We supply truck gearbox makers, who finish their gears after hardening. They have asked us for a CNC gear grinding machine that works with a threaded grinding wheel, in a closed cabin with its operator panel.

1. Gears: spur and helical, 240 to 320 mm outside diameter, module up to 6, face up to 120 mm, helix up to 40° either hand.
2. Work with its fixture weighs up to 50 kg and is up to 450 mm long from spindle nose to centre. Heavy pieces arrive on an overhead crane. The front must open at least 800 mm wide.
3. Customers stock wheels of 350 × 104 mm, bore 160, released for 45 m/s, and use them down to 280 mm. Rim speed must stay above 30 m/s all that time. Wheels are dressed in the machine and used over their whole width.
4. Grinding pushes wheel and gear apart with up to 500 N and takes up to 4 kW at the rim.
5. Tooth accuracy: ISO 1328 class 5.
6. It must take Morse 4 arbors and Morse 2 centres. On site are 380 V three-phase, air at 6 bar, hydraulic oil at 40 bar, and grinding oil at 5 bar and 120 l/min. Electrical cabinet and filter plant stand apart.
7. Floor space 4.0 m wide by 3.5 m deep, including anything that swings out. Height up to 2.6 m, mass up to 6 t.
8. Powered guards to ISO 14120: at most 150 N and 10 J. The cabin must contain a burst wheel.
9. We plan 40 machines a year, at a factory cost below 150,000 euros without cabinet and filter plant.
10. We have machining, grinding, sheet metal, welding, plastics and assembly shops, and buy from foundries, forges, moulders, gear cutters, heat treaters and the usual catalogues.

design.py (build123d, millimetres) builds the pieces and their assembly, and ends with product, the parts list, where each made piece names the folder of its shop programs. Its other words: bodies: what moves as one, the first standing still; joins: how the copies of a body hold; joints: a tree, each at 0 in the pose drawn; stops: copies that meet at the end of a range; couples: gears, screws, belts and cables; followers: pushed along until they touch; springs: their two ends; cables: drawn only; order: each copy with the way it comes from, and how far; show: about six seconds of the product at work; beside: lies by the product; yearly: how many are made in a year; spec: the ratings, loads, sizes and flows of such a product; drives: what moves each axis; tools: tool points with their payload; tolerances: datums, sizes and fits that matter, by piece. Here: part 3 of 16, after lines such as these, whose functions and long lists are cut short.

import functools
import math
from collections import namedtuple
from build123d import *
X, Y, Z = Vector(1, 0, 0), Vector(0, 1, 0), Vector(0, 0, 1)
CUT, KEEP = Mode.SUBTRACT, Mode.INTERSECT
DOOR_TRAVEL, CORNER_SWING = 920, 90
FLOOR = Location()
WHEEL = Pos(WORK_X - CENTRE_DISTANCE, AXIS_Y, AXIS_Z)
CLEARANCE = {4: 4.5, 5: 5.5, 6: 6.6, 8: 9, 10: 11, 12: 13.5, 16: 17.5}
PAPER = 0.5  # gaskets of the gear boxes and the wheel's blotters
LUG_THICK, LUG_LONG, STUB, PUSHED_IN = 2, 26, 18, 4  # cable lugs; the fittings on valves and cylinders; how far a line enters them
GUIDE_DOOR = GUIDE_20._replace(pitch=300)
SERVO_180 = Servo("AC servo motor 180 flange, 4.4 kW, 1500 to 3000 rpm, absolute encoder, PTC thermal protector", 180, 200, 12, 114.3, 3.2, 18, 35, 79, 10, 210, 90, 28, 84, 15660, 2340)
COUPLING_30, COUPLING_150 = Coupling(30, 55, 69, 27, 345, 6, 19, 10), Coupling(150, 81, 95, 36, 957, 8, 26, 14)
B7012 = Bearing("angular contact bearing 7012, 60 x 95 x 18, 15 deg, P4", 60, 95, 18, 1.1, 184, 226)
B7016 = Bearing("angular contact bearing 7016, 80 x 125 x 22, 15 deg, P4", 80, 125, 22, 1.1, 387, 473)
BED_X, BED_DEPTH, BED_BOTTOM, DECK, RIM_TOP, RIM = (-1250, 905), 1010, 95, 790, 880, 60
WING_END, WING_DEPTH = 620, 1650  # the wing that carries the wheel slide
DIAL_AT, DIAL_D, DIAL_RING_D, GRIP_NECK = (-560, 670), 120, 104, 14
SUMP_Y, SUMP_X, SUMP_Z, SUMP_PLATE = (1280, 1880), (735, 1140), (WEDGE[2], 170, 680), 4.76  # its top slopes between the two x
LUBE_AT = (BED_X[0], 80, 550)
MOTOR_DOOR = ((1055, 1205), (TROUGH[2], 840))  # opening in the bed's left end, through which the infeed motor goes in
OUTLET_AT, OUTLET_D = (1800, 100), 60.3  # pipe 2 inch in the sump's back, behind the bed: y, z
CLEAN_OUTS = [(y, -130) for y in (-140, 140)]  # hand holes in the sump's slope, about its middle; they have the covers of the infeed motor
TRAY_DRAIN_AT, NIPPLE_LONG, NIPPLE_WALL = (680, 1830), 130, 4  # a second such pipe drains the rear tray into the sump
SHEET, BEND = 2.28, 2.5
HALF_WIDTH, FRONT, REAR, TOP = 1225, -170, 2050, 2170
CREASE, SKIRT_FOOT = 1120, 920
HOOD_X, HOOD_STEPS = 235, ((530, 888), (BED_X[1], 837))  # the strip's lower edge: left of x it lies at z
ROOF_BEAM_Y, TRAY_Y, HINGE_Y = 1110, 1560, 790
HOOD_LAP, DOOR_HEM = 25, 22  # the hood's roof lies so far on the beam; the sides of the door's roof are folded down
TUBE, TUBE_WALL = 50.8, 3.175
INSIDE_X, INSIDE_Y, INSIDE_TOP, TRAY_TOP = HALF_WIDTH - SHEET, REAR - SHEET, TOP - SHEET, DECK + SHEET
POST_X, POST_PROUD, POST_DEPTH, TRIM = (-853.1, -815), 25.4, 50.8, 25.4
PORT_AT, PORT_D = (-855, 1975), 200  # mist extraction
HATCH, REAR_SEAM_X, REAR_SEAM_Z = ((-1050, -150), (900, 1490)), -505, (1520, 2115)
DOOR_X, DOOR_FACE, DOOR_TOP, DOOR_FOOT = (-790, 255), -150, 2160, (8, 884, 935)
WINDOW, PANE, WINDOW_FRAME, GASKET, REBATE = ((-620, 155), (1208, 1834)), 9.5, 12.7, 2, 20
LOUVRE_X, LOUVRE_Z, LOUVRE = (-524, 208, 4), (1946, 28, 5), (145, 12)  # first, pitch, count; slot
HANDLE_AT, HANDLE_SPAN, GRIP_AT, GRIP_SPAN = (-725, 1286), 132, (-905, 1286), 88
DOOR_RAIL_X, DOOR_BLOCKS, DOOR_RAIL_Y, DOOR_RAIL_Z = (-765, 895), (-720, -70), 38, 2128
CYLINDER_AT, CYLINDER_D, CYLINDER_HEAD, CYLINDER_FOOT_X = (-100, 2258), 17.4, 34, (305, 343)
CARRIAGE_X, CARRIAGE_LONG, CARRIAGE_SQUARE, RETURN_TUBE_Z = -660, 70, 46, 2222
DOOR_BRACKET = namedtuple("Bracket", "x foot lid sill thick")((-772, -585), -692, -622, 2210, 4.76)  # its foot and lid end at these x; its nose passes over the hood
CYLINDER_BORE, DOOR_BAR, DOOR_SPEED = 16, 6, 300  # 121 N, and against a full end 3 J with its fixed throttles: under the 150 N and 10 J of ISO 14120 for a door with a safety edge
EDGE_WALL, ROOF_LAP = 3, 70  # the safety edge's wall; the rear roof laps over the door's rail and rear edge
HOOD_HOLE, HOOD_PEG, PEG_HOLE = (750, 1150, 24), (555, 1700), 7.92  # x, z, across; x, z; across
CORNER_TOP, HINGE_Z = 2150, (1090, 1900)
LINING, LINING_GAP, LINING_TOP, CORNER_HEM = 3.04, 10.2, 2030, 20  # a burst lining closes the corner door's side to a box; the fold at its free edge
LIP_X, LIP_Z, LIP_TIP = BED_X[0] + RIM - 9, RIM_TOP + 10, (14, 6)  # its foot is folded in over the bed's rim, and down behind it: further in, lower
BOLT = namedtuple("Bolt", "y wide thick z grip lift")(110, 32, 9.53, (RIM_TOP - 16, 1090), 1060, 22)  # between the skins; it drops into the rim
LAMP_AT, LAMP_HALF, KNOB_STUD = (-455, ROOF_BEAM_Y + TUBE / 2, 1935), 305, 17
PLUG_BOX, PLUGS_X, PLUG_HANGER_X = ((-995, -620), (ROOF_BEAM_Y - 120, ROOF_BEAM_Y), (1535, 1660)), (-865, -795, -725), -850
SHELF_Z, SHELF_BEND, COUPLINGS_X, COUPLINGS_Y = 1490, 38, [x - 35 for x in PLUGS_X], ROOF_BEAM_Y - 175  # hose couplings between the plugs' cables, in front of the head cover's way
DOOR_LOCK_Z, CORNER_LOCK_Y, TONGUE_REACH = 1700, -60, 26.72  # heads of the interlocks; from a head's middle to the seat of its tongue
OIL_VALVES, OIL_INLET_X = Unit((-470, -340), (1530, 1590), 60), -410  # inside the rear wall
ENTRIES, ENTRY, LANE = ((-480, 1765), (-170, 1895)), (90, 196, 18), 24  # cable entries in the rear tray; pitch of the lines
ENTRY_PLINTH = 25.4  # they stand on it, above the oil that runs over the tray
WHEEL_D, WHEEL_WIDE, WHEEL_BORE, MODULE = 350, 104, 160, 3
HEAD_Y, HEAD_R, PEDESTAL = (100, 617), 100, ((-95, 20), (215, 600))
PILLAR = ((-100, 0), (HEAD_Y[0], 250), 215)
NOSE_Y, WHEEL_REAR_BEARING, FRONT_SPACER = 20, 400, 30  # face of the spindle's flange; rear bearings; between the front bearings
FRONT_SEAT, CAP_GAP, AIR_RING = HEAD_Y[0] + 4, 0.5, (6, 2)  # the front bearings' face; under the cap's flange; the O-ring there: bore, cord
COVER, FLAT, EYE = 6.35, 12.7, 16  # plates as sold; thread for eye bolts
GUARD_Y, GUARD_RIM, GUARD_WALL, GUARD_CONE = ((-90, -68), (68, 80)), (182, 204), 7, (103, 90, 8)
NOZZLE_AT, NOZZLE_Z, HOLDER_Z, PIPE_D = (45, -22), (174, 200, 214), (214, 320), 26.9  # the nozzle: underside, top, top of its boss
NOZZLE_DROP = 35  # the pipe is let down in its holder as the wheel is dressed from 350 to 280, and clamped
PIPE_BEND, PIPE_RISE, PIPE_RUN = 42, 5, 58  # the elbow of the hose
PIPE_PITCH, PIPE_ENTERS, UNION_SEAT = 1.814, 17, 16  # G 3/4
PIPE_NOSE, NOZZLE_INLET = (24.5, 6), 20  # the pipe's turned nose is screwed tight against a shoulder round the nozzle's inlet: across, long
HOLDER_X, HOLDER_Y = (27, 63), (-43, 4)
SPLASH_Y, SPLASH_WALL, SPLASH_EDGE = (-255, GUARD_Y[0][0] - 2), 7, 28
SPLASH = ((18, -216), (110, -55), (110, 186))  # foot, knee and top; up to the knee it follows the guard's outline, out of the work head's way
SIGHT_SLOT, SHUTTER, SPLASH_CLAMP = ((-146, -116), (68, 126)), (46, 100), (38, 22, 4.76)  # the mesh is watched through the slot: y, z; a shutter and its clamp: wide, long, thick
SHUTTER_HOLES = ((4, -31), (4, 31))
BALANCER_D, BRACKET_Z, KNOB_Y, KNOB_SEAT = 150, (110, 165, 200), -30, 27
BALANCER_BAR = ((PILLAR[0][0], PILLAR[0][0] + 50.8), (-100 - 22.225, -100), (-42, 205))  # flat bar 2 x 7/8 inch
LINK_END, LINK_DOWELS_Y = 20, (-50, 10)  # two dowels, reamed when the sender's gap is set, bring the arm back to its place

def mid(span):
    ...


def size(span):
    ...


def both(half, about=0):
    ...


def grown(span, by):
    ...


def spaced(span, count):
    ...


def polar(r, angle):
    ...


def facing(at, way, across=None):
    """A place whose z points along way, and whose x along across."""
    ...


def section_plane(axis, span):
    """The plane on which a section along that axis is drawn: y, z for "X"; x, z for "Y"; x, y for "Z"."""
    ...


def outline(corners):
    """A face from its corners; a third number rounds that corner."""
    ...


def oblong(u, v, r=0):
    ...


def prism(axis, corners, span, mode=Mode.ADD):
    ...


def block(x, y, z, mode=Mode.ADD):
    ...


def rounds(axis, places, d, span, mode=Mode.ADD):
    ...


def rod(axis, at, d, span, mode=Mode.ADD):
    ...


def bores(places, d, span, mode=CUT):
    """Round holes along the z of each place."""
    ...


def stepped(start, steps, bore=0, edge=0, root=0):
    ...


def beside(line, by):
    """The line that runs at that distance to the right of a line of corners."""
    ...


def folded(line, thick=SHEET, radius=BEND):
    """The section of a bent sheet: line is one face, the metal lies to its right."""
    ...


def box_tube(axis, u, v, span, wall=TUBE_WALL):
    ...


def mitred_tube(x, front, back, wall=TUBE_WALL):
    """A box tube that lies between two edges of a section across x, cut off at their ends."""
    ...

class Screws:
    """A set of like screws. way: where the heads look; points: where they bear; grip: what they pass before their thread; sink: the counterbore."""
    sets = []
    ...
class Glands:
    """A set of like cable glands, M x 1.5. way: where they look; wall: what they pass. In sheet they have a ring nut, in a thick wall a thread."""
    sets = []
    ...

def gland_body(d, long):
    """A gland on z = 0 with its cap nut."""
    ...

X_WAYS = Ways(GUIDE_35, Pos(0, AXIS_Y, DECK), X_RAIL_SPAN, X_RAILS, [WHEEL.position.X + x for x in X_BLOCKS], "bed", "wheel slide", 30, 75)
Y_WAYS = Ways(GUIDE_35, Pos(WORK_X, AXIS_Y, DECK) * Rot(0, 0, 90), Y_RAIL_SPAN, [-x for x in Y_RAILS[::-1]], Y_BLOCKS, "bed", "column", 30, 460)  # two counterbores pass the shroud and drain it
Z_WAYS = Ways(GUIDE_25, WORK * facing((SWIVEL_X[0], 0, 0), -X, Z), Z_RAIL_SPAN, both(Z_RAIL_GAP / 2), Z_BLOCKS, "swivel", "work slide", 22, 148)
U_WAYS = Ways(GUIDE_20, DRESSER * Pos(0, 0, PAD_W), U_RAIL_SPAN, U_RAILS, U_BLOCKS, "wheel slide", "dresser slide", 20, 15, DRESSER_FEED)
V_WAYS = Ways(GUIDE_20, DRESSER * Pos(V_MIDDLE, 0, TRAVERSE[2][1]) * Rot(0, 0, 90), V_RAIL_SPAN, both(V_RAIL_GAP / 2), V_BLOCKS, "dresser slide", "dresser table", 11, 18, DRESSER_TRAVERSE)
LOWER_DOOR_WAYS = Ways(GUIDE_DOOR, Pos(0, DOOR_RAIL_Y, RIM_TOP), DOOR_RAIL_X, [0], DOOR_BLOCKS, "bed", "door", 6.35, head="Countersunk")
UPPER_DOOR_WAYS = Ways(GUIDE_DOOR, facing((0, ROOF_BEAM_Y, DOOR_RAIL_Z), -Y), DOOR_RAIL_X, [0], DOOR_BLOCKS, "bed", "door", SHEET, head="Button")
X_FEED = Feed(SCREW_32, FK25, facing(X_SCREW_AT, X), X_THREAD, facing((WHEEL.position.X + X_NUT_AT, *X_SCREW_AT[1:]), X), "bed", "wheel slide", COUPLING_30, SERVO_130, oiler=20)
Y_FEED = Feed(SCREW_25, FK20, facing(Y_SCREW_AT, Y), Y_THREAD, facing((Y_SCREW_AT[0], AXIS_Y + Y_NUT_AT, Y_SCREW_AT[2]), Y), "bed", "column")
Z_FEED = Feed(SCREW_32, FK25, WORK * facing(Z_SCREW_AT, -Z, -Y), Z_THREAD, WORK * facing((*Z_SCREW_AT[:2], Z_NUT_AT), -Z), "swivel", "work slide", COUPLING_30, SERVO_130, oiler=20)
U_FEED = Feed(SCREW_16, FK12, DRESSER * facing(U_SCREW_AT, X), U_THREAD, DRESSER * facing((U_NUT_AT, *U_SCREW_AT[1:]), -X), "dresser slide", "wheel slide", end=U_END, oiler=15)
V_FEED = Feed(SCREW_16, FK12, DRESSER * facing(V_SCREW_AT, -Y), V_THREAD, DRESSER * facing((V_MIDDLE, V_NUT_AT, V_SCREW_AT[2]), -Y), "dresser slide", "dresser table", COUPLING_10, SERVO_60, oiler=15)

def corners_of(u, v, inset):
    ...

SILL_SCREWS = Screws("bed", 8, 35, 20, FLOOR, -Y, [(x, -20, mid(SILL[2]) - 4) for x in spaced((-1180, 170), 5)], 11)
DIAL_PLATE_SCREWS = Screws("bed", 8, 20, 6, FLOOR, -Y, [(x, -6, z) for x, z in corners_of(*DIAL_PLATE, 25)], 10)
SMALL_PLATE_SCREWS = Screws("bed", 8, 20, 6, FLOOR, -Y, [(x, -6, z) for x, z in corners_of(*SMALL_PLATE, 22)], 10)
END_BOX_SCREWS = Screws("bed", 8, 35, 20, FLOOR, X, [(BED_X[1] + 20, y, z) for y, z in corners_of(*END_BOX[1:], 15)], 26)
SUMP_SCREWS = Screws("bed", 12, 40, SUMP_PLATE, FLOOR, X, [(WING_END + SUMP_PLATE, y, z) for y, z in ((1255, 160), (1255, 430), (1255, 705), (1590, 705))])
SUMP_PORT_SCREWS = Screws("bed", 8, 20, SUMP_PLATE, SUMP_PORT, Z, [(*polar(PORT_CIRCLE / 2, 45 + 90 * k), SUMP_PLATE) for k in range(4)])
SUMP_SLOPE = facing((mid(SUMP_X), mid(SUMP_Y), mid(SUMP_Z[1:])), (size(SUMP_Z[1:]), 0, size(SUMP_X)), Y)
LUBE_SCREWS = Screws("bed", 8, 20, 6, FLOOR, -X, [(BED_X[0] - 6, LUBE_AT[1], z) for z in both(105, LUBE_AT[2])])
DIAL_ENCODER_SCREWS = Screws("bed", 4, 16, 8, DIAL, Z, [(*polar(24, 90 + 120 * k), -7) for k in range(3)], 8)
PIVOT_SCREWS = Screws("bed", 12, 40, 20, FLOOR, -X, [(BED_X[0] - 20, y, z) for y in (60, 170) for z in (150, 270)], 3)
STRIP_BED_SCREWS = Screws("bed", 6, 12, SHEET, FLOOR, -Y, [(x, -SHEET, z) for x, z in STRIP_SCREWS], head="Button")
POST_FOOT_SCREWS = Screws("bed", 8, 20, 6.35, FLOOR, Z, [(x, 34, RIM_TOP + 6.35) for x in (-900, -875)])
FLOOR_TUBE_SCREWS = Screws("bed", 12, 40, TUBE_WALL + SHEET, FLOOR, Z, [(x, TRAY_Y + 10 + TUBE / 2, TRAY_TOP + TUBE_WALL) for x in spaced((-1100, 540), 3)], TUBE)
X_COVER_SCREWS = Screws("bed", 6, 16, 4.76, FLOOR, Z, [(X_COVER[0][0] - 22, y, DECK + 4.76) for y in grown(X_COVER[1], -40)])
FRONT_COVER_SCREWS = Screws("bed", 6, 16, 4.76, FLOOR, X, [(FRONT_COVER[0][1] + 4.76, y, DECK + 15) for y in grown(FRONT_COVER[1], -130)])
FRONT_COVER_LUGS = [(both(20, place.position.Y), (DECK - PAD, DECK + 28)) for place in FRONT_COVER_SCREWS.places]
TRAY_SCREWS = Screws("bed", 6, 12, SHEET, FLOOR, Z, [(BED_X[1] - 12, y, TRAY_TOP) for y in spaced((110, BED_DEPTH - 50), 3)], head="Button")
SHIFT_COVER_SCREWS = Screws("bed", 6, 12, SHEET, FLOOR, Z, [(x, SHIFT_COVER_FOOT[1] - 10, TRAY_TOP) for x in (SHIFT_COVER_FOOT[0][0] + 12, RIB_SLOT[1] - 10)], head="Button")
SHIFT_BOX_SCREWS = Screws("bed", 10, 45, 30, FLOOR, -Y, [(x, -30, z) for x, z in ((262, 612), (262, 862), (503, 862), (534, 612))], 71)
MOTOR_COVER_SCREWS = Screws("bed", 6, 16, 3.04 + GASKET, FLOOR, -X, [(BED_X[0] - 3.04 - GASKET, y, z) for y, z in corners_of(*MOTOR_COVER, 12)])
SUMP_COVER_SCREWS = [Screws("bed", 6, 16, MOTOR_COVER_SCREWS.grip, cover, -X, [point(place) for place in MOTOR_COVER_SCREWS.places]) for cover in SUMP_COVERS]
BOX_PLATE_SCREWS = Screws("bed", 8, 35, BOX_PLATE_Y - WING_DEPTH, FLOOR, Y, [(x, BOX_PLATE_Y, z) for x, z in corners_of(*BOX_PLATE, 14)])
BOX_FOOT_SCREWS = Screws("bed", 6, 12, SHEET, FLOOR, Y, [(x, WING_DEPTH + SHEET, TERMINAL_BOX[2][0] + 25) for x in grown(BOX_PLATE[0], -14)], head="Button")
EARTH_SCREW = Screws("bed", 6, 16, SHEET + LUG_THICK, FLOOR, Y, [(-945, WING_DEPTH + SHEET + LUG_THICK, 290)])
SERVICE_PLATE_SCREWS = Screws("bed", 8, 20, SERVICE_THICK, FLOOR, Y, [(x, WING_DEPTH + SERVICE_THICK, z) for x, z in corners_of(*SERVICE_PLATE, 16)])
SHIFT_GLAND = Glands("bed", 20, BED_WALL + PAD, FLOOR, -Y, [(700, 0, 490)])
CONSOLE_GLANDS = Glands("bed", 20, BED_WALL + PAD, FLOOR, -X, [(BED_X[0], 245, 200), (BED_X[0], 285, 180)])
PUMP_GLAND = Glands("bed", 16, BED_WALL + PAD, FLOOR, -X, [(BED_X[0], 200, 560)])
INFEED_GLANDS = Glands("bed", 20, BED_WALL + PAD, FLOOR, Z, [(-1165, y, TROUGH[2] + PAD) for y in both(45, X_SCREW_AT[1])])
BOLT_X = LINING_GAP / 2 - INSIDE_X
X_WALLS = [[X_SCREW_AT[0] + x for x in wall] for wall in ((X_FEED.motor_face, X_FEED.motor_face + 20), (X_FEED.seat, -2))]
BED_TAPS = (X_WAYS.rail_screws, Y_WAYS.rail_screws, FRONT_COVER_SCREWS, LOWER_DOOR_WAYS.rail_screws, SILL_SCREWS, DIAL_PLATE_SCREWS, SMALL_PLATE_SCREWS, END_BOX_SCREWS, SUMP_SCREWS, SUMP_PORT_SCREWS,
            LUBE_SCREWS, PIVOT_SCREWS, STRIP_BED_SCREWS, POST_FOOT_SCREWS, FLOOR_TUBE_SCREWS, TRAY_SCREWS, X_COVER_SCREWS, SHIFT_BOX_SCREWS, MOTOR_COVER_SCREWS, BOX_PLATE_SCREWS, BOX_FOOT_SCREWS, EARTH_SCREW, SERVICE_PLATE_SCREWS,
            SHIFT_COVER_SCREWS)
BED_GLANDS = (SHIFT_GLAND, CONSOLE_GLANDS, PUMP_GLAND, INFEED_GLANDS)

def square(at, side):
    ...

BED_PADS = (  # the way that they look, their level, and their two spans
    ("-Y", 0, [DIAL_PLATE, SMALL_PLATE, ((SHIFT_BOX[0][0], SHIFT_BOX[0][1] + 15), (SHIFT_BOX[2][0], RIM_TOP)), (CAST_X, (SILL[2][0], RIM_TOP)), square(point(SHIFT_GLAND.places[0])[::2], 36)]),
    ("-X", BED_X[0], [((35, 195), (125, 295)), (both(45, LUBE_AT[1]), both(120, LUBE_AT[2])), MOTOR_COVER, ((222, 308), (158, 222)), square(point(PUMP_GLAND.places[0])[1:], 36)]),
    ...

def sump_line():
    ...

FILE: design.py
def make_sump_shell():
    with BuildPart() as shell:
        prism("Y", folded(sump_line(), SUMP_PLATE, 6), grown(SUMP_Y, -SHEET))
        for at, held in zip(CLEAN_OUTS, SUMP_COVER_SCREWS):
            extrude(SUMP_SLOPE * Pos(*at) * outline(oblong(*(both(size(span) / 2) for span in MOTOR_DOOR), 10)), -SUMP_PLATE, mode=CUT)
            held.tap(FLOOR)
        rod("Z", TRAY_DRAIN_AT, OUTLET_D + 2.7, (SUMP_Z[2] - SUMP_PLATE, SUMP_Z[2]), CUT)  # the gap round the pipe vents the sump
    return shell.part


@functools.cache
def make_sump_end():
    with BuildPart() as end:
        prism("Y", sump_line(), (SUMP_Y[0], SUMP_Y[0] + SHEET))
    return end.part


def make_sump_outlet():  # weld nipple R2, for the return hose to the filter plant
    with BuildPart() as nipple:
        stepped(0, [(OUTLET_D, NIPPLE_LONG - 24), (59.6, NIPPLE_LONG)], OUTLET_D - 2 * NIPPLE_WALL, 1)
    return nipple.part


PUMP_PORTS = [facing((-60, 60, z), Y) for z in both(45)]  # oil outlet and cable


def make_lube_pump():  # it hangs on x = 0
    with BuildPart() as pump:
        block((-6, 0), both(45), both(120))
        prism("Z", oblong((-110, -6), both(60), 10), both(88))
        for port in PUMP_PORTS:
            add(port * gland_body(12, STUB))
        bores(PUMP_PORTS, 6, (STUB - PUSHED_IN, STUB))
        LUBE_SCREWS.clear(Pos(LUBE_AT))
    return pump.part


def make_lube_tank():
    with BuildPart() as tank:
        prism("Z", oblong((-235, -110), both(60), 14), (-80, 80))
        rod("Z", (-175, 0), 45, (80, 96))  # filler cap
    return tank.part


# ================================================================ enclosure
HOOD_LINE = [(-SHEET, DECK), (-SHEET, SKIRT_FOOT), (FRONT, CREASE), (FRONT, TOP), (ROOF_BEAM_Y + HOOD_LAP, TOP)]
DOOR_LINE = [DOOR_FOOT[:2], DOOR_FOOT[::2], (DOOR_FACE, CREASE), (DOOR_FACE, DOOR_TOP), (ROOF_BEAM_Y - GUIDE_DOOR.top, DOOR_TOP), (ROOF_BEAM_Y - GUIDE_DOOR.top, DOOR_RAIL_Z - 30)]
BASE_Z, TOP_Z, REAR_TUBE_Y = (TRAY_TOP, TRAY_TOP + TUBE), (INSIDE_TOP - TUBE, INSIDE_TOP), (INSIDE_Y - TUBE, INSIDE_Y)
LEFT_X, RIGHT_X, CROSS_X = (-INSIDE_X, TUBE - INSIDE_X), (INSIDE_X - TUBE, INSIDE_X), both(INSIDE_X - TUBE)
POST_TOP, POST_FOOT, POST_HOLES = TOP + POST_PROUD, RIM_TOP + 6.35, spaced((1000, 1960), 3)
HINGE_AT = (-HALF_WIDTH - 10, HINGE_Y - 2)
EDGE_X, EDGE_SIDES = (POST_X[1], DOOR_X[0]), (5 - POST_PROUD, POST_DEPTH - POST_PROUD)
LINING_BACK = HINGE_Y - INSIDE_TOP + DOOR_TOP
BOLT_GRIP = facing((BOLT_X - BOLT.thick / 2, BOLT.y, BOLT.grip), -X)
HINGE_WIPER = Pos(4 - INSIDE_X - HOOD_X, HINGE_Y, LIP_Z + 3) * Rot(-90, 0, 0) * Pos(0, 35 - ROOF_BEAM_Y, -INSIDE_TOP)  # a second length of the roof's strip seals the gap at the hinges
REAR_POSTS = [Pos(mid(RIGHT_X), mid(REAR_TUBE_Y), 0), Pos(mid(LEFT_X), mid(REAR_TUBE_Y), 0) * Rot(0, 0, 90)]


def wall_screws(way, points):  # their holes are ISO 273 coarse, as they lie far apart
    return Screws("bed", 6, 12, SHEET, FLOOR, way, points, head="Button", hole=7)


REAR_WALL_SCREWS = wall_screws(Y, [(x, REAR, z) for x in spaced((-800, 800), 3) for z in (mid(BASE_Z), mid(TOP_Z))] + [(mid(x), REAR, z) for x in (LEFT_X, RIGHT_X) for z in POST_HOLES])
LEFT_WALL_SCREWS = wall_screws(-X, [(-HALF_WIDTH, y, z) for y in (HINGE_Y + 36, mid(REAR_TUBE_Y)) for z in POST_HOLES] + [(-HALF_WIDTH, 1420, mid(TOP_Z)), (-HALF_WIDTH, 1770, mid(BASE_Z))])
RIGHT_WALL_SCREWS = wall_screws(X, [(HALF_WIDTH, mid(REAR_TUBE_Y), z) for z in POST_HOLES] + [(HALF_WIDTH, y, mid(BASE_Z)) for y in spaced((60, 1770), 4)] + [(HALF_WIDTH, y, mid(TOP_Z)) for y in (1170, 1650)])
STRIP_LIP_SCREWS = Screws("bed", 6, 12, SHEET, FLOOR, -Y, [(x, -SHEET, 856) for x in (992, 1184)], head="Button")
HATCH_SCREWS = Screws("bed", 6, 12, 2 * SHEET, FLOOR, Y, [(x, REAR + SHEET, z) for x in spaced(grown(HATCH[0], 14), 3) for z in grown(HATCH[1], 14)], head="Button")
CYLINDER_SCREWS = Screws("bed", 6, 16, 8, FLOOR, Z, [(x, y, POST_TOP + 8) for x in (mid(POST_X), HOOD_X + TUBE / 2) for y in both(12, CYLINDER_AT[0] + 50)])
CARRIAGE_Y = CYLINDER_AT[0] - CARRIAGE_SQUARE / 2
CARRIAGE_SCREWS = Screws("door", 6, 12, DOOR_BRACKET.thick, FLOOR, -Y, [(x, CARRIAGE_Y - DOOR_BRACKET.thick, CYLINDER_AT[1] - 16) for x in both(25, CARRIAGE_X)], head="Button")
DOOR_INSIDE = DOOR_FACE + SHEET
WINDOW_HOLES = [(x, z) for i, x in enumerate(spaced(grown(WINDOW[0], 32), 4)) for k, z in enumerate(spaced(grown(WINDOW[1], 32), 4)) if i in (0, 3) or k in (0, 3)]
WINDOW_SCREWS = Screws("door", 5, 10, SHEET, FLOOR, Y, [(x, DOOR_INSIDE + WINDOW_FRAME + SHEET, z) for x, z in WINDOW_HOLES], head="Button")
FOOT_BAR_SCREWS = Screws("door", 4, 16, SHEET, FLOOR, -Y, [(x, DOOR_FOOT[0], RIM_TOP + GUIDE_DOOR.top + COVER / 2) for x in (-650, -200, -120)])
DRIP_SCREWS = Screws("door", 6, 12, SHEET, FLOOR, -Y, [(x, DOOR_FACE, CREASE + 23) for x in spaced((-667, -47), 3)], head="Button")
HANDLE, GRIP = facing((HANDLE_AT[0], DOOR_FACE, HANDLE_AT[1]), -Y), facing((GRIP_AT[0], FRONT, GRIP_AT[1]), -Y)
HANDLE_SCREWS = Screws("door", 6, 12, SHEET, HANDLE, -Z, [(0, y, -SHEET) for y in both(HANDLE_SPAN / 2)], head="Button")
GRIP_SCREWS = Screws("corner door", 6, 12, SHEET, GRIP, -Z, [(0, y, -SHEET) for y in both(GRIP_SPAN / 2)], head="Button")
LAMP_KNOBS = [Pos(LAMP_AT) * facing((way * (LAMP_HALF + 6.35), 0, 0), way * X) for way in (-1, 1)]
PLUG_BOX_SCREWS = Screws("bed", 6, 25, 15, FLOOR, -Y, [(x, ROOF_BEAM_Y - 15, mid(PLUG_BOX[2])) for x in grown(PLUG_BOX[0], -20)], 110)

SHELF_SCREWS = Screws("bed", 6, 12, 4.76, FLOOR, Y, [(x, ROOF_BEAM_Y + TUBE + 4.76, mid(PLUG_BOX[2])) for x in grown(PLUG_BOX[0], -60)], head="Button")
LOCK_PLATE_Y = FRONT - POST_PROUD + POST_DEPTH
LOCKS = [facing((DOOR_X[0] - TONGUE_REACH, LOCK_PLATE_Y + 6.35, DOOR_LOCK_Z), Y), facing((TONGUE_REACH - INSIDE_X, CORNER_LOCK_Y, TOP_Z[0]), -Z)]

LOCK_HOLES, TONGUE_AT = [(x, y) for x in both(15) for y in (-45, -175)], (-16, 21)
TONGUES = [LOCKS[0], LOCKS[1] * Pos(0, 0, 2 * TONGUE_AT[1]) * Rot(0, 180, 0)]
LOCK_SCREWS = [Screws("bed", 5, 25, 20, place, Z, [(x, y, 20) for x, y in LOCK_HOLES], 23) for place in LOCKS]
TONGUE_SCREWS = [Screws(body, 5, length, grip, place, X, [(TONGUE_REACH + grip, y, TONGUE_AT[1]) for y in both(16, TONGUE_AT[0])], head="Button")
                 for body, place, length, grip in (("door", TONGUES[0], 10, 4.76), ("corner door", TONGUES[1], 8, SHEET))]
SHELF_GLANDS = Glands("bed", 16, 4.76, FLOOR, Y, [(x, ROOF_BEAM_Y + TUBE + 4.76, SHELF_Z + SHELF_BEND) for x in COUPLINGS_X])
ROOF_GLANDS = Glands("bed", 20, SHEET, FLOOR, Z, [(-935, 1260, TOP), (-965, 1300, TOP)])
OIL_VALVE_SCREWS = wall_screws(Y, [(x, REAR, mid(OIL_VALVES.z)) for x in grown(OIL_VALVES.x, -12)])
FRAME_EARTH_SCREW = Screws("bed", 6, 12, LUG_THICK, FLOOR, Z, [(-560, TRAY_Y + 10 + TUBE / 2, BASE_Z[1] + LUG_THICK)], head="Button")
EARTH_LUGS = [EARTH_SCREW.places[0] * Pos(0, 0, -LUG_THICK) * Rot(0, 0, 180), FRAME_EARTH_SCREW.places[0] * Pos(0, 0, -LUG_THICK)]
ENTRY_PLACES = [Pos(x, y, TRAY_TOP + ENTRY_PLINTH) for x, y in ENTRIES]
ENTRY_SCREWS = [Screws("bed", 5, 25, ENTRY[2], place, Z, [(x, y, ENTRY[2]) for x, y in corners_of(both(ENTRY[0] / 2), both(ENTRY[1] / 2), 9)]) for place in ENTRY_PLACES]


def frame_tube(axis, u, v, span, *held, place=FLOOR):
    with BuildPart() as tube:
        box_tube(axis, u, v, span)
        for fastening in held:
            fastening.tap(place)
    return tube.part


def make_right_base_tube():
    return frame_tube("Y", RIGHT_X, BASE_Z, (6.35, INSIDE_Y), RIGHT_WALL_SCREWS)


def make_left_base_tube():
    return frame_tube("Y", LEFT_X, BASE_Z, (TRAY_Y, INSIDE_Y), LEFT_WALL_SCREWS)


def make_right_top_tube():
    return frame_tube("Y", RIGHT_X, TOP_Z, (ROOF_BEAM_Y, INSIDE_Y), RIGHT_WALL_SCREWS)


def make_left_top_tube():
    return frame_tube("Y", LEFT_X, TOP_Z, (FRONT + 14, INSIDE_Y), LEFT_WALL_SCREWS, LOCK_SCREWS[1])


@functools.cache
def make_rear_cross_tube():
    return frame_tube("X", REAR_TUBE_Y, BASE_Z, CROSS_X, REAR_WALL_SCREWS)


def make_roof_beam():
    return frame_tube("X", (ROOF_BEAM_Y, ROOF_BEAM_Y + TUBE), TOP_Z, CROSS_X, UPPER_DOOR_WAYS.rail_screws)


@functools.cache
def make_rear_post():
    return frame_tube("Z", both(TUBE / 2), both(TUBE / 2), (BASE_Z[1], TOP_Z[0]), REAR_WALL_SCREWS, RIGHT_WALL_SCREWS, place=REAR_POSTS[0])


def make_hinge_post():
    return frame_tube("Z", LEFT_X, (HINGE_Y, HINGE_Y + TUBE), (RIM_TOP, TOP_Z[0]), LEFT_WALL_SCREWS)


def make_plug_box_arm():
    return frame_tube("X", (ROOF_BEAM_Y, ROOF_BEAM_Y + TUBE), both(TUBE / 2, mid(PLUG_BOX[2])), PLUG_BOX[0], PLUG_BOX_SCREWS, SHELF_SCREWS)


def make_plug_box_hanger():
    return frame_tube("Z", both(TUBE / 2, PLUG_HANGER_X), (ROOF_BEAM_Y, ROOF_BEAM_Y + TUBE), (mid(PLUG_BOX[2]) + TUBE / 2, TOP_Z[0]))


def make_door_head_tube():
    return frame_tube("Y", POST_X, (POST_TOP - 76.2, POST_TOP), (FRONT - POST_PROUD + POST_DEPTH, ROOF_BEAM_Y), CYLINDER_SCREWS)


def make_roof_trim():
    return frame_tube("Y", (HOOD_X, HOOD_X + TUBE), (TOP, POST_TOP), (FRONT, ROOF_BEAM_Y), CYLINDER_SCREWS)


def make_floor_cross_tube():
    with BuildPart() as tube:
        box_tube("X", (TRAY_Y + 10, TRAY_Y + 10 + TUBE), BASE_Z, CROSS_X)
        FLOOR_TUBE_SCREWS.clear()
        FRAME_EARTH_SCREW.tap()
    return tube.part


def post_edge(line, by, bottom, top):
    """Foot, knee and head of an edge that runs beside the skirt and the face."""
    (y0, z0), (y1, z1), _ = beside(line[1:4], by)
    return [(y0 + (y1 - y0) * (bottom - z0) / (z1 - z0), bottom), (y1, z1), (y1, top)]


def post_length(x, line, front, back, bottom, top, upper, wall=TUBE_WALL):
    with BuildPart() as tube:
        mitred_tube(x, *(post_edge(line, by, bottom, top)[upper:upper + 2] for by in (front, back)), wall)
    return tube.part


def make_door_post():
    return post_length(POST_X, HOOD_LINE, -POST_PROUD, POST_DEPTH - POST_PROUD, POST_FOOT, POST_TOP, 1)


def make_door_post_slant():
    return post_length(POST_X, HOOD_LINE, -POST_PROUD, POST_DEPTH - POST_PROUD, POST_FOOT, POST_TOP, 0)


def make_hood_trim():
    return post_length((HOOD_X, HOOD_X + TUBE), HOOD_LINE, -POST_PROUD, 0, SKIRT_FOOT + 3, POST_TOP, 1)


def make_hood_trim_slant():
    return post_length((HOOD_X, HOOD_X + TUBE), HOOD_LINE, -POST_PROUD, 0, SKIRT_FOOT + 3, POST_TOP, 0)


def make_door_stile():
    return post_length((DOOR_X[0], DOOR_X[0] + TRIM), DOOR_LINE, -TRIM, 0, DOOR_FOOT[2] + 3, DOOR_TOP, 1, 2)


def make_door_stile_slant():
    return post_length((DOOR_X[0], DOOR_X[0] + TRIM), DOOR_LINE, -TRIM, 0, DOOR_FOOT[2] + 3, DOOR_TOP, 0, 2)


def seal_edge(by):
    """Up the post and back along the head tube."""
    *foot, (y, z) = post_edge(HOOD_LINE, by, POST_FOOT, DOOR_TOP + mid(EDGE_SIDES) - by)
    return [*foot, (y, z), (ROOF_BEAM_Y, z)]


def make_door_seal():  # a safety edge: when its chamber is pressed, the door opens again
    with BuildPart() as seal:
        for wall, mode in ((0, Mode.ADD), (EDGE_WALL, CUT)):
            front, back = map(seal_edge, grown(EDGE_SIDES, -wall))
            prism("X", front + back[::-1], grown(EDGE_X, -wall), mode)
    return seal.part


def wiper(gap):
    """A strip whose foot is glued under the hood's edge, and whose lip leans on the door."""
    return [(HOOD_X + u, v) for u, v in ((0, 0), (18, 0), (18, 2.5), (5, 2.5), (2, gap), (0.5, gap))]


def make_door_wiper():
    with BuildPart() as strip:
        prism("Z", [(x, FRONT + SHEET + v) for x, v in wiper(DOOR_FACE - FRONT - SHEET)], (CREASE + 35, DOOR_TOP - 5))
    return strip.part


@functools.cache
def make_roof_wiper():
    with BuildPart() as strip:
        prism("Y", [(x, INSIDE_TOP - v) for x, v in wiper(INSIDE_TOP - DOOR_TOP)], (DOOR_FACE + 5, ROOF_BEAM_Y - 35))
    return strip.part


@functools.cache
def make_door_lock():  # 40 x 190; its back lies on z = 0, the tongue enters along x
    with BuildPart() as lock:
        prism("Z", oblong(both(20), (-190, 0), 3), (0, 42))
        block(both(21), (-34, -32), (40, 42), CUT)
        block(both(20), both(10.5, TONGUE_AT[0]), both(2.5, TONGUE_AT[1]), CUT)
        add(facing((0, -190, 21), -Y) * gland_body(16, 20))
        LOCK_SCREWS[0].clear()
    return lock.part


@functools.cache
def make_lock_tongue():
    y, z = TONGUE_AT
    with BuildPart() as tongue:
        prism("X", oblong(both(23, y), both(8, z), 3), (TONGUE_REACH - 5, TONGUE_REACH))
        prism("Z", [(-8, y - 8, 4), (TONGUE_REACH - 5, y - 8), (TONGUE_REACH - 5, y + 8), (-8, y + 8, 4)], both(1.5, z))
        block((-2, 6), both(4, y), both(2, z), CUT)
        TONGUE_SCREWS[0].tap()
    return tongue.part


def make_lock_plate():
    with BuildPart() as plate:
        prism("Y", oblong((POST_X[0] + 8, DOOR_X[0] - 4), (DOOR_LOCK_Z + 30, DOOR_LOCK_Z + 190), 3), (LOCK_PLATE_Y, LOCK_PLATE_Y + 6.35))
        LOCK_SCREWS[0].tap(FLOOR)
    return plate.part


def make_tongue_lug():
    with BuildPart() as lug:
        prism("X", [(DOOR_INSIDE, DOOR_LOCK_Z - 60), (-104, DOOR_LOCK_Z - 10, 5), (-104, DOOR_LOCK_Z + 42, 5), (DOOR_INSIDE, DOOR_LOCK_Z + 92)], (DOOR_X[0], DOOR_X[0] + 4.76))
        TONGUE_SCREWS[0].clear(FLOOR)
    return lug.part


def make_door_post_foot():
    with BuildPart() as foot:
        block((-915, POST_X[1]), (2, RIM), (RIM_TOP, POST_FOOT))
        POST_FOOT_SCREWS.clear()
    return foot.part


def make_side_tray():
    edge, inner = BED_X[1] - 23, WING_END - 20
    with BuildPart() as tray:
        prism("Z", [(BED_X[1], 0), (INSIDE_X, 0), (INSIDE_X, TRAY_Y), (inner, TRAY_Y), (inner, BED_DEPTH - 3), (edge, BED_DEPTH - 3), (edge, RIM), (BED_X[1], RIM)], (DECK, TRAY_TOP))
        TRAY_SCREWS.clear()
    return tray.part


def entry_slot(at, z):
    prism("Z", oblong(both(27, at[0]), both(3.5 * LANE, at[1]), 8), z, CUT)


def make_rear_tray():
    with BuildPart() as tray:
        block(both(INSIDE_X), (TRAY_Y, INSIDE_Y), (DECK, TRAY_TOP))
        for at in ENTRIES:
            entry_slot(at, (DECK, TRAY_TOP))
        rod("Z", TRAY_DRAIN_AT, OUTLET_D - 2 * NIPPLE_WALL, (DECK, TRAY_TOP), CUT)
        FLOOR_TUBE_SCREWS.clear()
    return tray.part


@functools.cache
def make_entry_plinth():  # welded oil-tight to the tray
    with BuildPart() as plinth:
        prism("Z", oblong(both(ENTRY[0] / 2), both(ENTRY[1] / 2), 8), (-ENTRY_PLINTH, 0))
        entry_slot((0, 0), (-ENTRY_PLINTH, 0))
        ENTRY_SCREWS[0].tap()
    return plinth.part


def make_tray_lip():
    with BuildPart() as lip:
        block((BED_X[1], INSIDE_X), (0, 6.35), (TRAY_TOP, RIM_TOP))
        STRIP_LIP_SCREWS.tap()
    return lip.part


def make_rear_roof():
    with BuildPart() as roof:
        block(both(INSIDE_X), (ROOF_BEAM_Y, INSIDE_Y), (INSIDE_TOP, TOP))
        block((DOOR_X[0], HOOD_X), (ROOF_BEAM_Y - ROOF_LAP, ROOF_BEAM_Y), (INSIDE_TOP, TOP))
        block((HOOD_X, INSIDE_X), (ROOF_BEAM_Y, ROOF_BEAM_Y + HOOD_LAP + 1), (INSIDE_TOP, TOP), CUT)
        ROOF_GLANDS.seat()
    return roof.part


def make_left_roof():
    with BuildPart() as roof:
        prism("X", folded([(FRONT + 6, CORNER_TOP - 20), (FRONT + 6, TOP), (ROOF_BEAM_Y, TOP)]), (-INSIDE_X, POST_X[0]))
    return roof.part


def make_rear_wall():
    with BuildPart() as wall:
        block(both(INSIDE_X), (INSIDE_Y, REAR), (DECK, TOP))
        rod("Y", PORT_AT, PORT_D, (INSIDE_Y, REAR), CUT)
        prism("Y", oblong(*HATCH, 20), (INSIDE_Y, REAR), CUT)
        block(both(0.15, REAR_SEAM_X), (INSIDE_Y, INSIDE_Y + 0.3), REAR_SEAM_Z, CUT)  # the seam between two sheets
        rod("Y", (OIL_INLET_X, mid(OIL_VALVES.z)), 44, (INSIDE_Y, REAR), CUT)
        for held in (REAR_WALL_SCREWS, HATCH_SCREWS, OIL_VALVE_SCREWS):
            held.clear()
    return wall.part


@functools.cache
def make_hatch_bar():
    with BuildPart() as bar:
        block(grown(HATCH[0], 28), (INSIDE_Y - 6.35, INSIDE_Y), both(12.7, HATCH[1][0] - 14))
        HATCH_SCREWS.tap()
    return bar.part


def make_extraction_collar():
    with BuildPart() as collar:
        stepped(0, [(PORT_D + 2 * SHEET, 60)], PORT_D)
    return collar.part


def make_rear_hatch():
    with BuildPart() as hatch:
        prism("Y", oblong(grown(HATCH[0], 28), grown(HATCH[1], 28), 10), (REAR, REAR + SHEET))
        HATCH_SCREWS.clear()
    return hatch.part


def make_left_wall():
    front = HINGE_Y + 22
    with BuildPart() as wall:
        prism("X", [(front, RIM_TOP), (TRAY_Y, RIM_TOP), (TRAY_Y, DECK), (REAR, DECK), (REAR, TOP), (front, TOP)], (-HALF_WIDTH, -INSIDE_X))
        LEFT_WALL_SCREWS.clear()
    return wall.part


def make_right_wall():
    with BuildPart() as wall:
        prism("X", [*HOOD_LINE[:4], (REAR, TOP), (REAR, DECK)], (INSIDE_X, HALF_WIDTH))
        RIGHT_WALL_SCREWS.clear()
    return wall.part


def make_hood():
    with BuildPart() as hood:
        prism("X", folded(HOOD_LINE), (HOOD_X, INSIDE_X))
        for x, z in HOOD_STEPS:
            block((HOOD_X, x), (-SHEET, 0), (DECK, z), CUT)
        for at, d in ((HOOD_HOLE[:2], HOOD_HOLE[2]), (HOOD_PEG, PEG_HOLE)):
            rod("Y", at, d, (FRONT, FRONT + SHEET), CUT)
        STRIP_BED_SCREWS.clear()
        STRIP_LIP_SCREWS.clear()
    return hood.part


def make_hood_plug():
    with BuildPart() as plug:
        stepped(-5, [(HOOD_HOLE[2] + 0.4, 0), (HOOD_HOLE[2] + 4, 2)], edge=1)
    return plug.part


def make_hood_peg():  # the set-up sheet hangs on it
    with BuildPart() as peg:
        stepped(-SHEET, [(8, 18 - SHEET)], edge=0.4)
    return peg.part


def make_door():
    slots = [(LOUVRE_X[0] + i * LOUVRE_X[1], LOUVRE_Z[0] + k * LOUVRE_Z[1]) for i in range(LOUVRE_X[2]) for k in range(LOUVRE_Z[2])]
    hem = grown((DOOR_FACE, DOOR_LINE[-1][0]), -15)
    with BuildPart() as door:
        prism("X", folded(DOOR_LINE), DOOR_X)
        for edge, way in zip(DOOR_X, (1, -1)):
            block(sorted((edge, edge + 8 * way)), grown(hem, 3), (DOOR_TOP - SHEET, DOOR_TOP), CUT)
            prism("Y", folded([(edge, DOOR_TOP - DOOR_HEM), (edge, DOOR_TOP), (edge + 10 * way, DOOR_TOP)][::way]), hem)
        prism("Y", oblong(*WINDOW, 4), (DOOR_FACE, DOOR_INSIDE), CUT)
        with BuildSketch(Plane.XZ.offset(-DOOR_INSIDE)):
            with Locations(*slots):
                SlotOverall(*LOUVRE)
        extrude(amount=SHEET, mode=CUT)
        for held in (UPPER_DOOR_WAYS.block_screws, DRIP_SCREWS, HANDLE_SCREWS, FOOT_BAR_SCREWS):
            held.clear(FLOOR)
    return door.part


def make_louvre_baffle():  # keeps spray from the slots; the air passes over its upper edge
    low, high = LOUVRE_Z[0] - 22, LOUVRE_Z[0] + LOUVRE_Z[1] * LOUVRE_Z[2]
    with BuildPart() as baffle:
        prism("X", folded([(DOOR_INSIDE, low - 40), (DOOR_INSIDE, low - 16), (DOOR_INSIDE + 14, low), (DOOR_INSIDE + 14, high)]), grown(WINDOW[0], 30))
    return baffle.part


def make_door_foot_bar():
    inside, top = DOOR_FOOT[0] + SHEET, RIM_TOP + GUIDE_DOOR.top
    with BuildPart() as bar:
        block(DOOR_X, (inside, inside + TUBE), (top, top + 6.35))
        LOWER_DOOR_WAYS.block_screws.clear(FLOOR)
        FOOT_BAR_SCREWS.tap()
    return bar.part


def make_drip_bar():
    with BuildPart() as bar:
        block(grown(DOOR_X, -30), (DOOR_INSIDE, DOOR_INSIDE + 9.525), both(12.7, CREASE + 23))
        DRIP_SCREWS.tap()
    return bar.part


def window_ring(outside, inside, span):
    prism("Y", oblong(grown(WINDOW[0], outside), grown(WINDOW[1], outside), 4), span)
    prism("Y", oblong(grown(WINDOW[0], inside), grown(WINDOW[1], inside), 4), span, CUT)


def make_window_frame():
    with BuildPart() as frame:
        window_ring(2 * REBATE + 2, REBATE + 2, (DOOR_INSIDE, DOOR_INSIDE + WINDOW_FRAME))
        WINDOW_SCREWS.tap()
    return frame.part


@functools.cache
def make_window_gasket():  # self-adhesive; one on each side of the pane, squeezed by a fifth
    with BuildPart() as gasket:
        window_ring(REBATE, 0, (DOOR_INSIDE, DOOR_INSIDE + GASKET))
    return gasket.part


def make_window_pane():
    with BuildPart() as pane:
        prism("Y", oblong(grown(WINDOW[0], REBATE), grown(WINDOW[1], REBATE), 6), both(PANE / 2, DOOR_INSIDE + WINDOW_FRAME / 2))
    return pane.part


def make_window_retainer():
    with BuildPart() as retainer:
        window_ring(2 * REBATE + 2, 0, (DOOR_INSIDE + WINDOW_FRAME, DOOR_INSIDE + WINDOW_FRAME + SHEET))
        WINDOW_SCREWS.clear()
    return retainer.part


def make_door_handle():
    half = HANDLE_SPAN / 2
    with BuildPart() as handle:
        prism("X", folded([(-half - 9, 0), (-half - 9, 50), (half + 9, 50), (half + 9, 0)], 18, 12), both(10))
        fillet([e for e in handle.edges() if abs(e.center().X) > 9.9 and e.center().Z > 1], 5)
        HANDLE_SCREWS.tap()
    return handle.part


def make_door_grip():
    with BuildPart() as grip:
        prism("X", [(-58, 0), (58, 0), (56, 18, 12), (-56, 18, 12)], both(10))
        block((2, 10), both(34), (0, 12), CUT)  # room for the fingers
        GRIP_SCREWS.tap()
    return grip.part


def make_door_bracket():
    (left, right), foot, lid, sill, thick = DOOR_BRACKET
    front, top = CARRIAGE_Y - thick, CYLINDER_AT[1] + 38
    with BuildPart() as bracket:
        prism("X", folded([(front + 55, DOOR_TOP), (front, DOOR_TOP), (front, top), (front + 45, top)], thick, 6), (left, right))
        prism("Y", [(left, DOOR_TOP), (foot, DOOR_TOP), (foot, sill, 6), (right, sill, 6), (right, top - 20, 6), (lid, top - 20, 4), (lid, top), (left, top)], both(60, front), KEEP)
        CARRIAGE_SCREWS.clear()
    return bracket.part


def make_door_cylinder():  # rodless: magnets couple the slider to the piston
    (y, z), ends = CYLINDER_AT, (POST_X, CYLINDER_FOOT_X)
    run = grown((CARRIAGE_X, CARRIAGE_X + DOOR_TRAVEL), CARRIAGE_LONG / 2 + 1)
    with BuildPart() as barrel:
        rod("X", (y, z), CYLINDER_D, run)
        rod("X", (y, z), CYLINDER_BORE, run, CUT)
        for head in ((ends[0][1], run[0]), (run[1], ends[1][0])):
            rod("X", (y, z), CYLINDER_HEAD, head)
        for x, sole in zip(ends, (POST_X, (HOOD_X + 6, CYLINDER_FOOT_X[1]))):
            prism("X", [(y - 20, POST_TOP), (y + 20, POST_TOP), (y + 20, z + 32, 6), (y - 20, z + 32, 6)], x)
            block(sole, (y - 20, y + 75), (POST_TOP, POST_TOP + 8))
        for port in both(10, z):
            rod("X", (y, port), 14, (POST_X[0] - 14, POST_X[0]))  # push-in fittings, each with a fixed throttle; a tube leads from the lower one to the far end
        CYLINDER_SCREWS.clear()
    return barrel.part


def make_door_cylinder_carriage():
    x = both(CARRIAGE_LONG / 2, CARRIAGE_X)
    with BuildPart() as carriage:
        prism("X", oblong(*square(CYLINDER_AT, CARRIAGE_SQUARE), 2), x)
        rod("X", CYLINDER_AT, CYLINDER_D + 0.1, x, CUT)
        CARRIAGE_SCREWS.tap()
    return carriage.part


def corner_line():
    return [(-SHEET, LIP_Z), *HOOD_LINE[1:3], (FRONT, CORNER_TOP)]


def drip_edge(rim):
    return [(rim + LIP_TIP[0], LIP_Z - LIP_TIP[1]), (rim, LIP_Z)]


def make_corner_door_front():
    edge, foot, hem = POST_X[0] - 3, (RIM_TOP, LIP_Z + SHEET + BEND), (CREASE + 20, LINING_TOP + 50)
    with BuildPart() as front:
        prism("X", folded([*drip_edge(RIM), *corner_line()]), (-INSIDE_X, edge))
        block((-INSIDE_X, LIP_X + LIP_TIP[0] + 2), (RIM - 2, 2 * RIM), foot, CUT)
        block((-INSIDE_X, LIP_X - 2), (-SHEET, RIM), foot, CUT)  # the side's lip fills the corner
        block((edge - 64, edge), (18, 2 * RIM), foot, CUT)  # it clears the screws of the post's foot
        block((edge - 8, edge), (FRONT, FRONT + SHEET), grown(hem, 3), CUT)
        prism("Z", folded([(edge, FRONT + CORNER_HEM), (edge, FRONT), (edge - 10, FRONT)]), hem)
        GRIP_SCREWS.clear(FLOOR)
    return front.part


def make_corner_door_side():
    skin, back, root = (-HALF_WIDTH, -INSIDE_X), HINGE_Y - 4, LIP_Z + 10
    with BuildPart() as side:
        prism("X", [(-SHEET, root), *corner_line()[1:], (back, CORNER_TOP), (back, root)], skin)
        prism("Y", folded([*drip_edge(LIP_X), (-HALF_WIDTH, LIP_Z), (-HALF_WIDTH, root)]), (-SHEET, back))
        block((LIP_X - 2, LIP_X + RIM), (-SHEET, RIM), (RIM_TOP, root), CUT)
        block((-HALF_WIDTH, LINING_GAP - INSIDE_X), both(BOLT.wide / 2 + 0.3, BOLT.y), (RIM_TOP, LIP_Z + 6), CUT)  # the bolt passes here
        with BuildSketch(section_plane("X", skin)):
            with Locations((BOLT.y, BOLT.grip + BOLT.lift / 2)):
                SlotOverall(BOLT.lift + GRIP_NECK, GRIP_NECK + 0.5, rotation=90)
        extrude(amount=SHEET, mode=CUT)
        TONGUE_SCREWS[1].clear(FLOOR)
    return side.part


def make_corner_door_lining():  # welded all round: its flanges to the side, its foot to the drip lip, its front edge to the front
    outside, face = LINING_GAP - INSIDE_X, LINING_GAP + LINING - INSIDE_X
    (y, _), *skirt, (front, _) = beside(corner_line(), SHEET)
    foot, back, top = LIP_Z + SHEET, LINING_BACK - 2 * LINING, LINING_TOP - 2 * LINING
    with BuildPart() as lining:
        prism("X", [(y, foot), (*skirt[0], BEND + SHEET), (*skirt[1], BEND), (front, top), (back, top), (back, foot)], (outside, face))
        prism("Y", folded([(-INSIDE_X, LINING_TOP), (face, LINING_TOP), (face, top - 5)], LINING, LINING), (front, back - LINING))
        prism("Z", folded([(-INSIDE_X, LINING_BACK), (face, LINING_BACK), (face, back - 5)], LINING, LINING), (foot + BEND, top - LINING))
    return lining.part


def make_corner_door_bolt():  # it falls by its weight as soon as the door is shut
    with BuildPart() as bolt:
        prism("X", oblong(both(BOLT.wide / 2, BOLT.y), BOLT.z, 5), both(BOLT.thick / 2, BOLT_X))
        bores([BOLT_GRIP], 8, (-BOLT.thick, 0))
    return bolt.part


@functools.cache
def make_hinge_lower():  # weld-on hinge 20 x 120
    with BuildPart() as half:
        stepped(-60, [(20, 0), (12, 40)])
        block((0, 10 + SHEET), (2, 16), (-60, 0))
    return half.part


@functools.cache
def make_hinge_upper():
    with BuildPart() as half:
        stepped(0, [(20, 60)])
        block((0, 10), (-16, -2), (0, 60))
        rod("Z", (0, 0), 12.1, (0, 43), CUT)
    return half.part


def make_corner_door_stop():  # about the hinge's axis
    with BuildPart() as stop:
        prism("Z", [(10 + SHEET, 8), (10 + SHEET, 22), (-50, 22, 6), (-50, -10), (-28, -10), (-28, 8, 3)], both(6.35))
    return stop.part

@functools.cache
def make_lamp_hanger():
    with BuildPart() as hanger:
        prism("X", [(-TUBE / 2, -30, 12), (TUBE / 2, -30, 12), (TUBE / 2, TOP_Z[0] - LAMP_AT[2]), (-TUBE / 2, TOP_Z[0] - LAMP_AT[2])], both(6.35 / 2))
        rod("X", (0, 0), CLEARANCE[12], both(4), CUT)
    return hanger.part


def make_lamp_tube():
    with BuildPart() as tube:
        rod("X", (0, 0), 70, both(LAMP_HALF - 30))
        rod("X", (0, 0), 64, both(LAMP_HALF - 30), CUT)
    return tube.part


@functools.cache
def make_lamp_end():
    with BuildPart() as end:
        stepped(0, [(72, 30)])
        rod("Z", (0, 0), 12, (0, KNOB_STUD), CUT)
    return end.part


def make_plug_box():
    x, y, z = PLUG_BOX
    with BuildPart() as box:
        prism("Y", oblong(x, z, 6), y)
        prism("Y", oblong((x[1] - 68, x[1] - 32), grown(z, -12), 3), (y[0], y[0] + 2), CUT)  # blank for a fourth plug
        add(facing((x[0], mid(y), mid(z)), -X) * gland_body(25, 24))
        for at in (PLUGS_X[2], mid(EDGE_X)):
            add(Pos(at, mid(y), z[1]) * gland_body(16, 20))
        PLUG_BOX_SCREWS.clear()
    return box.part


def make_coupling_shelf():
    back = ROOF_BEAM_Y + TUBE + 4.76
    with BuildPart() as shelf:
        prism("X", folded([(back, mid(PLUG_BOX[2]) + 20), (back, SHELF_Z), (COUPLINGS_Y - 15, SHELF_Z)], 4.76, 6), PLUG_BOX[0])
        for x in PLUGS_X:
            prism("Z", oblong(both(20, x), both(35, COUPLINGS_Y), 15), (SHELF_Z, SHELF_Z + 5), CUT)  # the plugs' cables hang free
        rounds("Z", [(x, COUPLINGS_Y) for x in COUPLINGS_X], 12, (SHELF_Z, SHELF_Z + 5), CUT)
        SHELF_GLANDS.seat()
        SHELF_SCREWS.clear()
    return shelf.part


@functools.cache
def make_plug_hood():  # it sits on y = 0
    with BuildPart() as hood:
        block(both(22), (-18, 0), both(47))
        prism("X", [(-18, -42), (-18, 42), (-50, 42), (-66, 20, 8), (-66, -42, 4)], both(19))
        rod("Z", (0, -44), 26, (-62, -42))  # gland
    return hood.part


# ================================================================ wheel slide and wheel head
SPINDLE = WHEEL * facing((0, 0, 0), Y)  # its z runs along the wheel's axis, away from the operator
WHEEL_FRONT_BEARINGS = [SPINDLE * Pos(0, 0, FRONT_SEAT + k * (B7016.wide + FRONT_SPACER)) for k in range(2)]
WHEEL_REAR_BEARINGS = [SPINDLE * Pos(0, 0, WHEEL_REAR_BEARING + k * B7012.wide) for k in range(2)]
OUTER_SPACER, INNER_SPACER = (B7016.outside - 0.2, 112), (95, B7016.bore + 0.2)  # outside, bore
WHEEL_NUT_FACES = {B7016.bore: FRONT_SEAT + 2 * B7016.wide + FRONT_SPACER, B7012.bore: WHEEL_REAR_BEARING + 2 * B7012.wide}
WHEEL_NUTS = [SPINDLE * Pos(0, 0, z) for z in WHEEL_NUT_FACES.values()]
WHEEL_MOTOR = WHEEL * facing((0, HEAD_Y[1], 0), -Y)
WHEEL_COUPLING_Y = HEAD_Y[1] - SERVO_180.reach + COUPLING_150.hub - COUPLING_150.long
WHEEL_HALF, CAP_Y, CAP_D, FLANGE_WEB, FLANGE_RECESS = WHEEL_WIDE / 2, (GUARD_Y[1][1], HEAD_Y[0]), 180, -10, 122
BALANCER_Y = (BALANCER_BAR[1][1] + 2, -WHEEL_HALF - 20)
WHEEL_SEAT, BLOTTER, AIR_RING_SEAT = WHEEL_HALF + PAPER, (220, 172), HEAD_Y[0] - 0.75 * AIR_RING[1]
PILLAR_FACE = PILLAR[0][0]
STAR_KNOB = WHEEL * facing((PILLAR_FACE - FLAT - 6, KNOB_Y, mid(BRACKET_Z[1:])), -X)
LINK_DOWELS = [facing((PILLAR_FACE, y, mid(BRACKET_Z[1:])), -X) for y in LINK_DOWELS_Y]
NOZZLE_SET_SCREW = WHEEL * facing((NOZZLE_AT[0], NOZZLE_AT[1] - PIPE_D / 2 - 10, mid(HOLDER_Z)), -Y)
HOLDER_ARM, ARM_Y = both(23, mid(HOLDER_Z)), (HOLDER_Y[1], HOLDER_Y[1] + 8)
SPLASH_UPRIGHT = facing((SPLASH[2][0] - SPLASH_WALL, 0, 0), -X, -Y)  # on the wheel's side of the plate: x runs to the front, y up
SPLASH_FOOT = facing((SPLASH[0][0], 0, SPLASH[0][1]), (SPLASH[0][1] - SPLASH[1][1], 0, SPLASH[1][0] - SPLASH[0][0]), -Y) * Pos(0, 0, SPLASH_WALL)
SHUTTERS = [SPLASH_UPRIGHT * Pos(-mid(SIGHT_SLOT[0]), SIGHT_SLOT[1][1] + 8 - SHUTTER[1] / 2, 0), SPLASH_FOOT * Pos(155, 20, 0) * Rot(0, 0, 90)]  # the first swings aside; the second is the drip edge
SPLASH_CLAMPS = [SHUTTERS[0] * Pos(*SHUTTER_HOLES[0], SHEET), *(SHUTTERS[1] * Pos(*at, SHEET) * Rot(0, 0, 90) for at in SHUTTER_HOLES)]
SPLASH_GRIP = WHEEL * SPLASH_UPRIGHT * Pos(184, 112, 0)

PIPE_Z = (NOZZLE_Z[2] - PIPE_ENTERS, HOLDER_Z[1] + NOZZLE_DROP + UNION_SEAT)
PIPE_BARREL = (PIPE_Z[0] + PIPE_NOSE[1], PIPE_Z[1])
HOSE_UNION, ELBOW = WHEEL * Pos(*NOZZLE_AT, HOLDER_Z[1] + NOZZLE_DROP), facing((0, 0, 64), (0, *polar(1, PIPE_RISE)))
HOSE_END = HOSE_UNION * ELBOW * Pos(0, 0, PIPE_RUN)
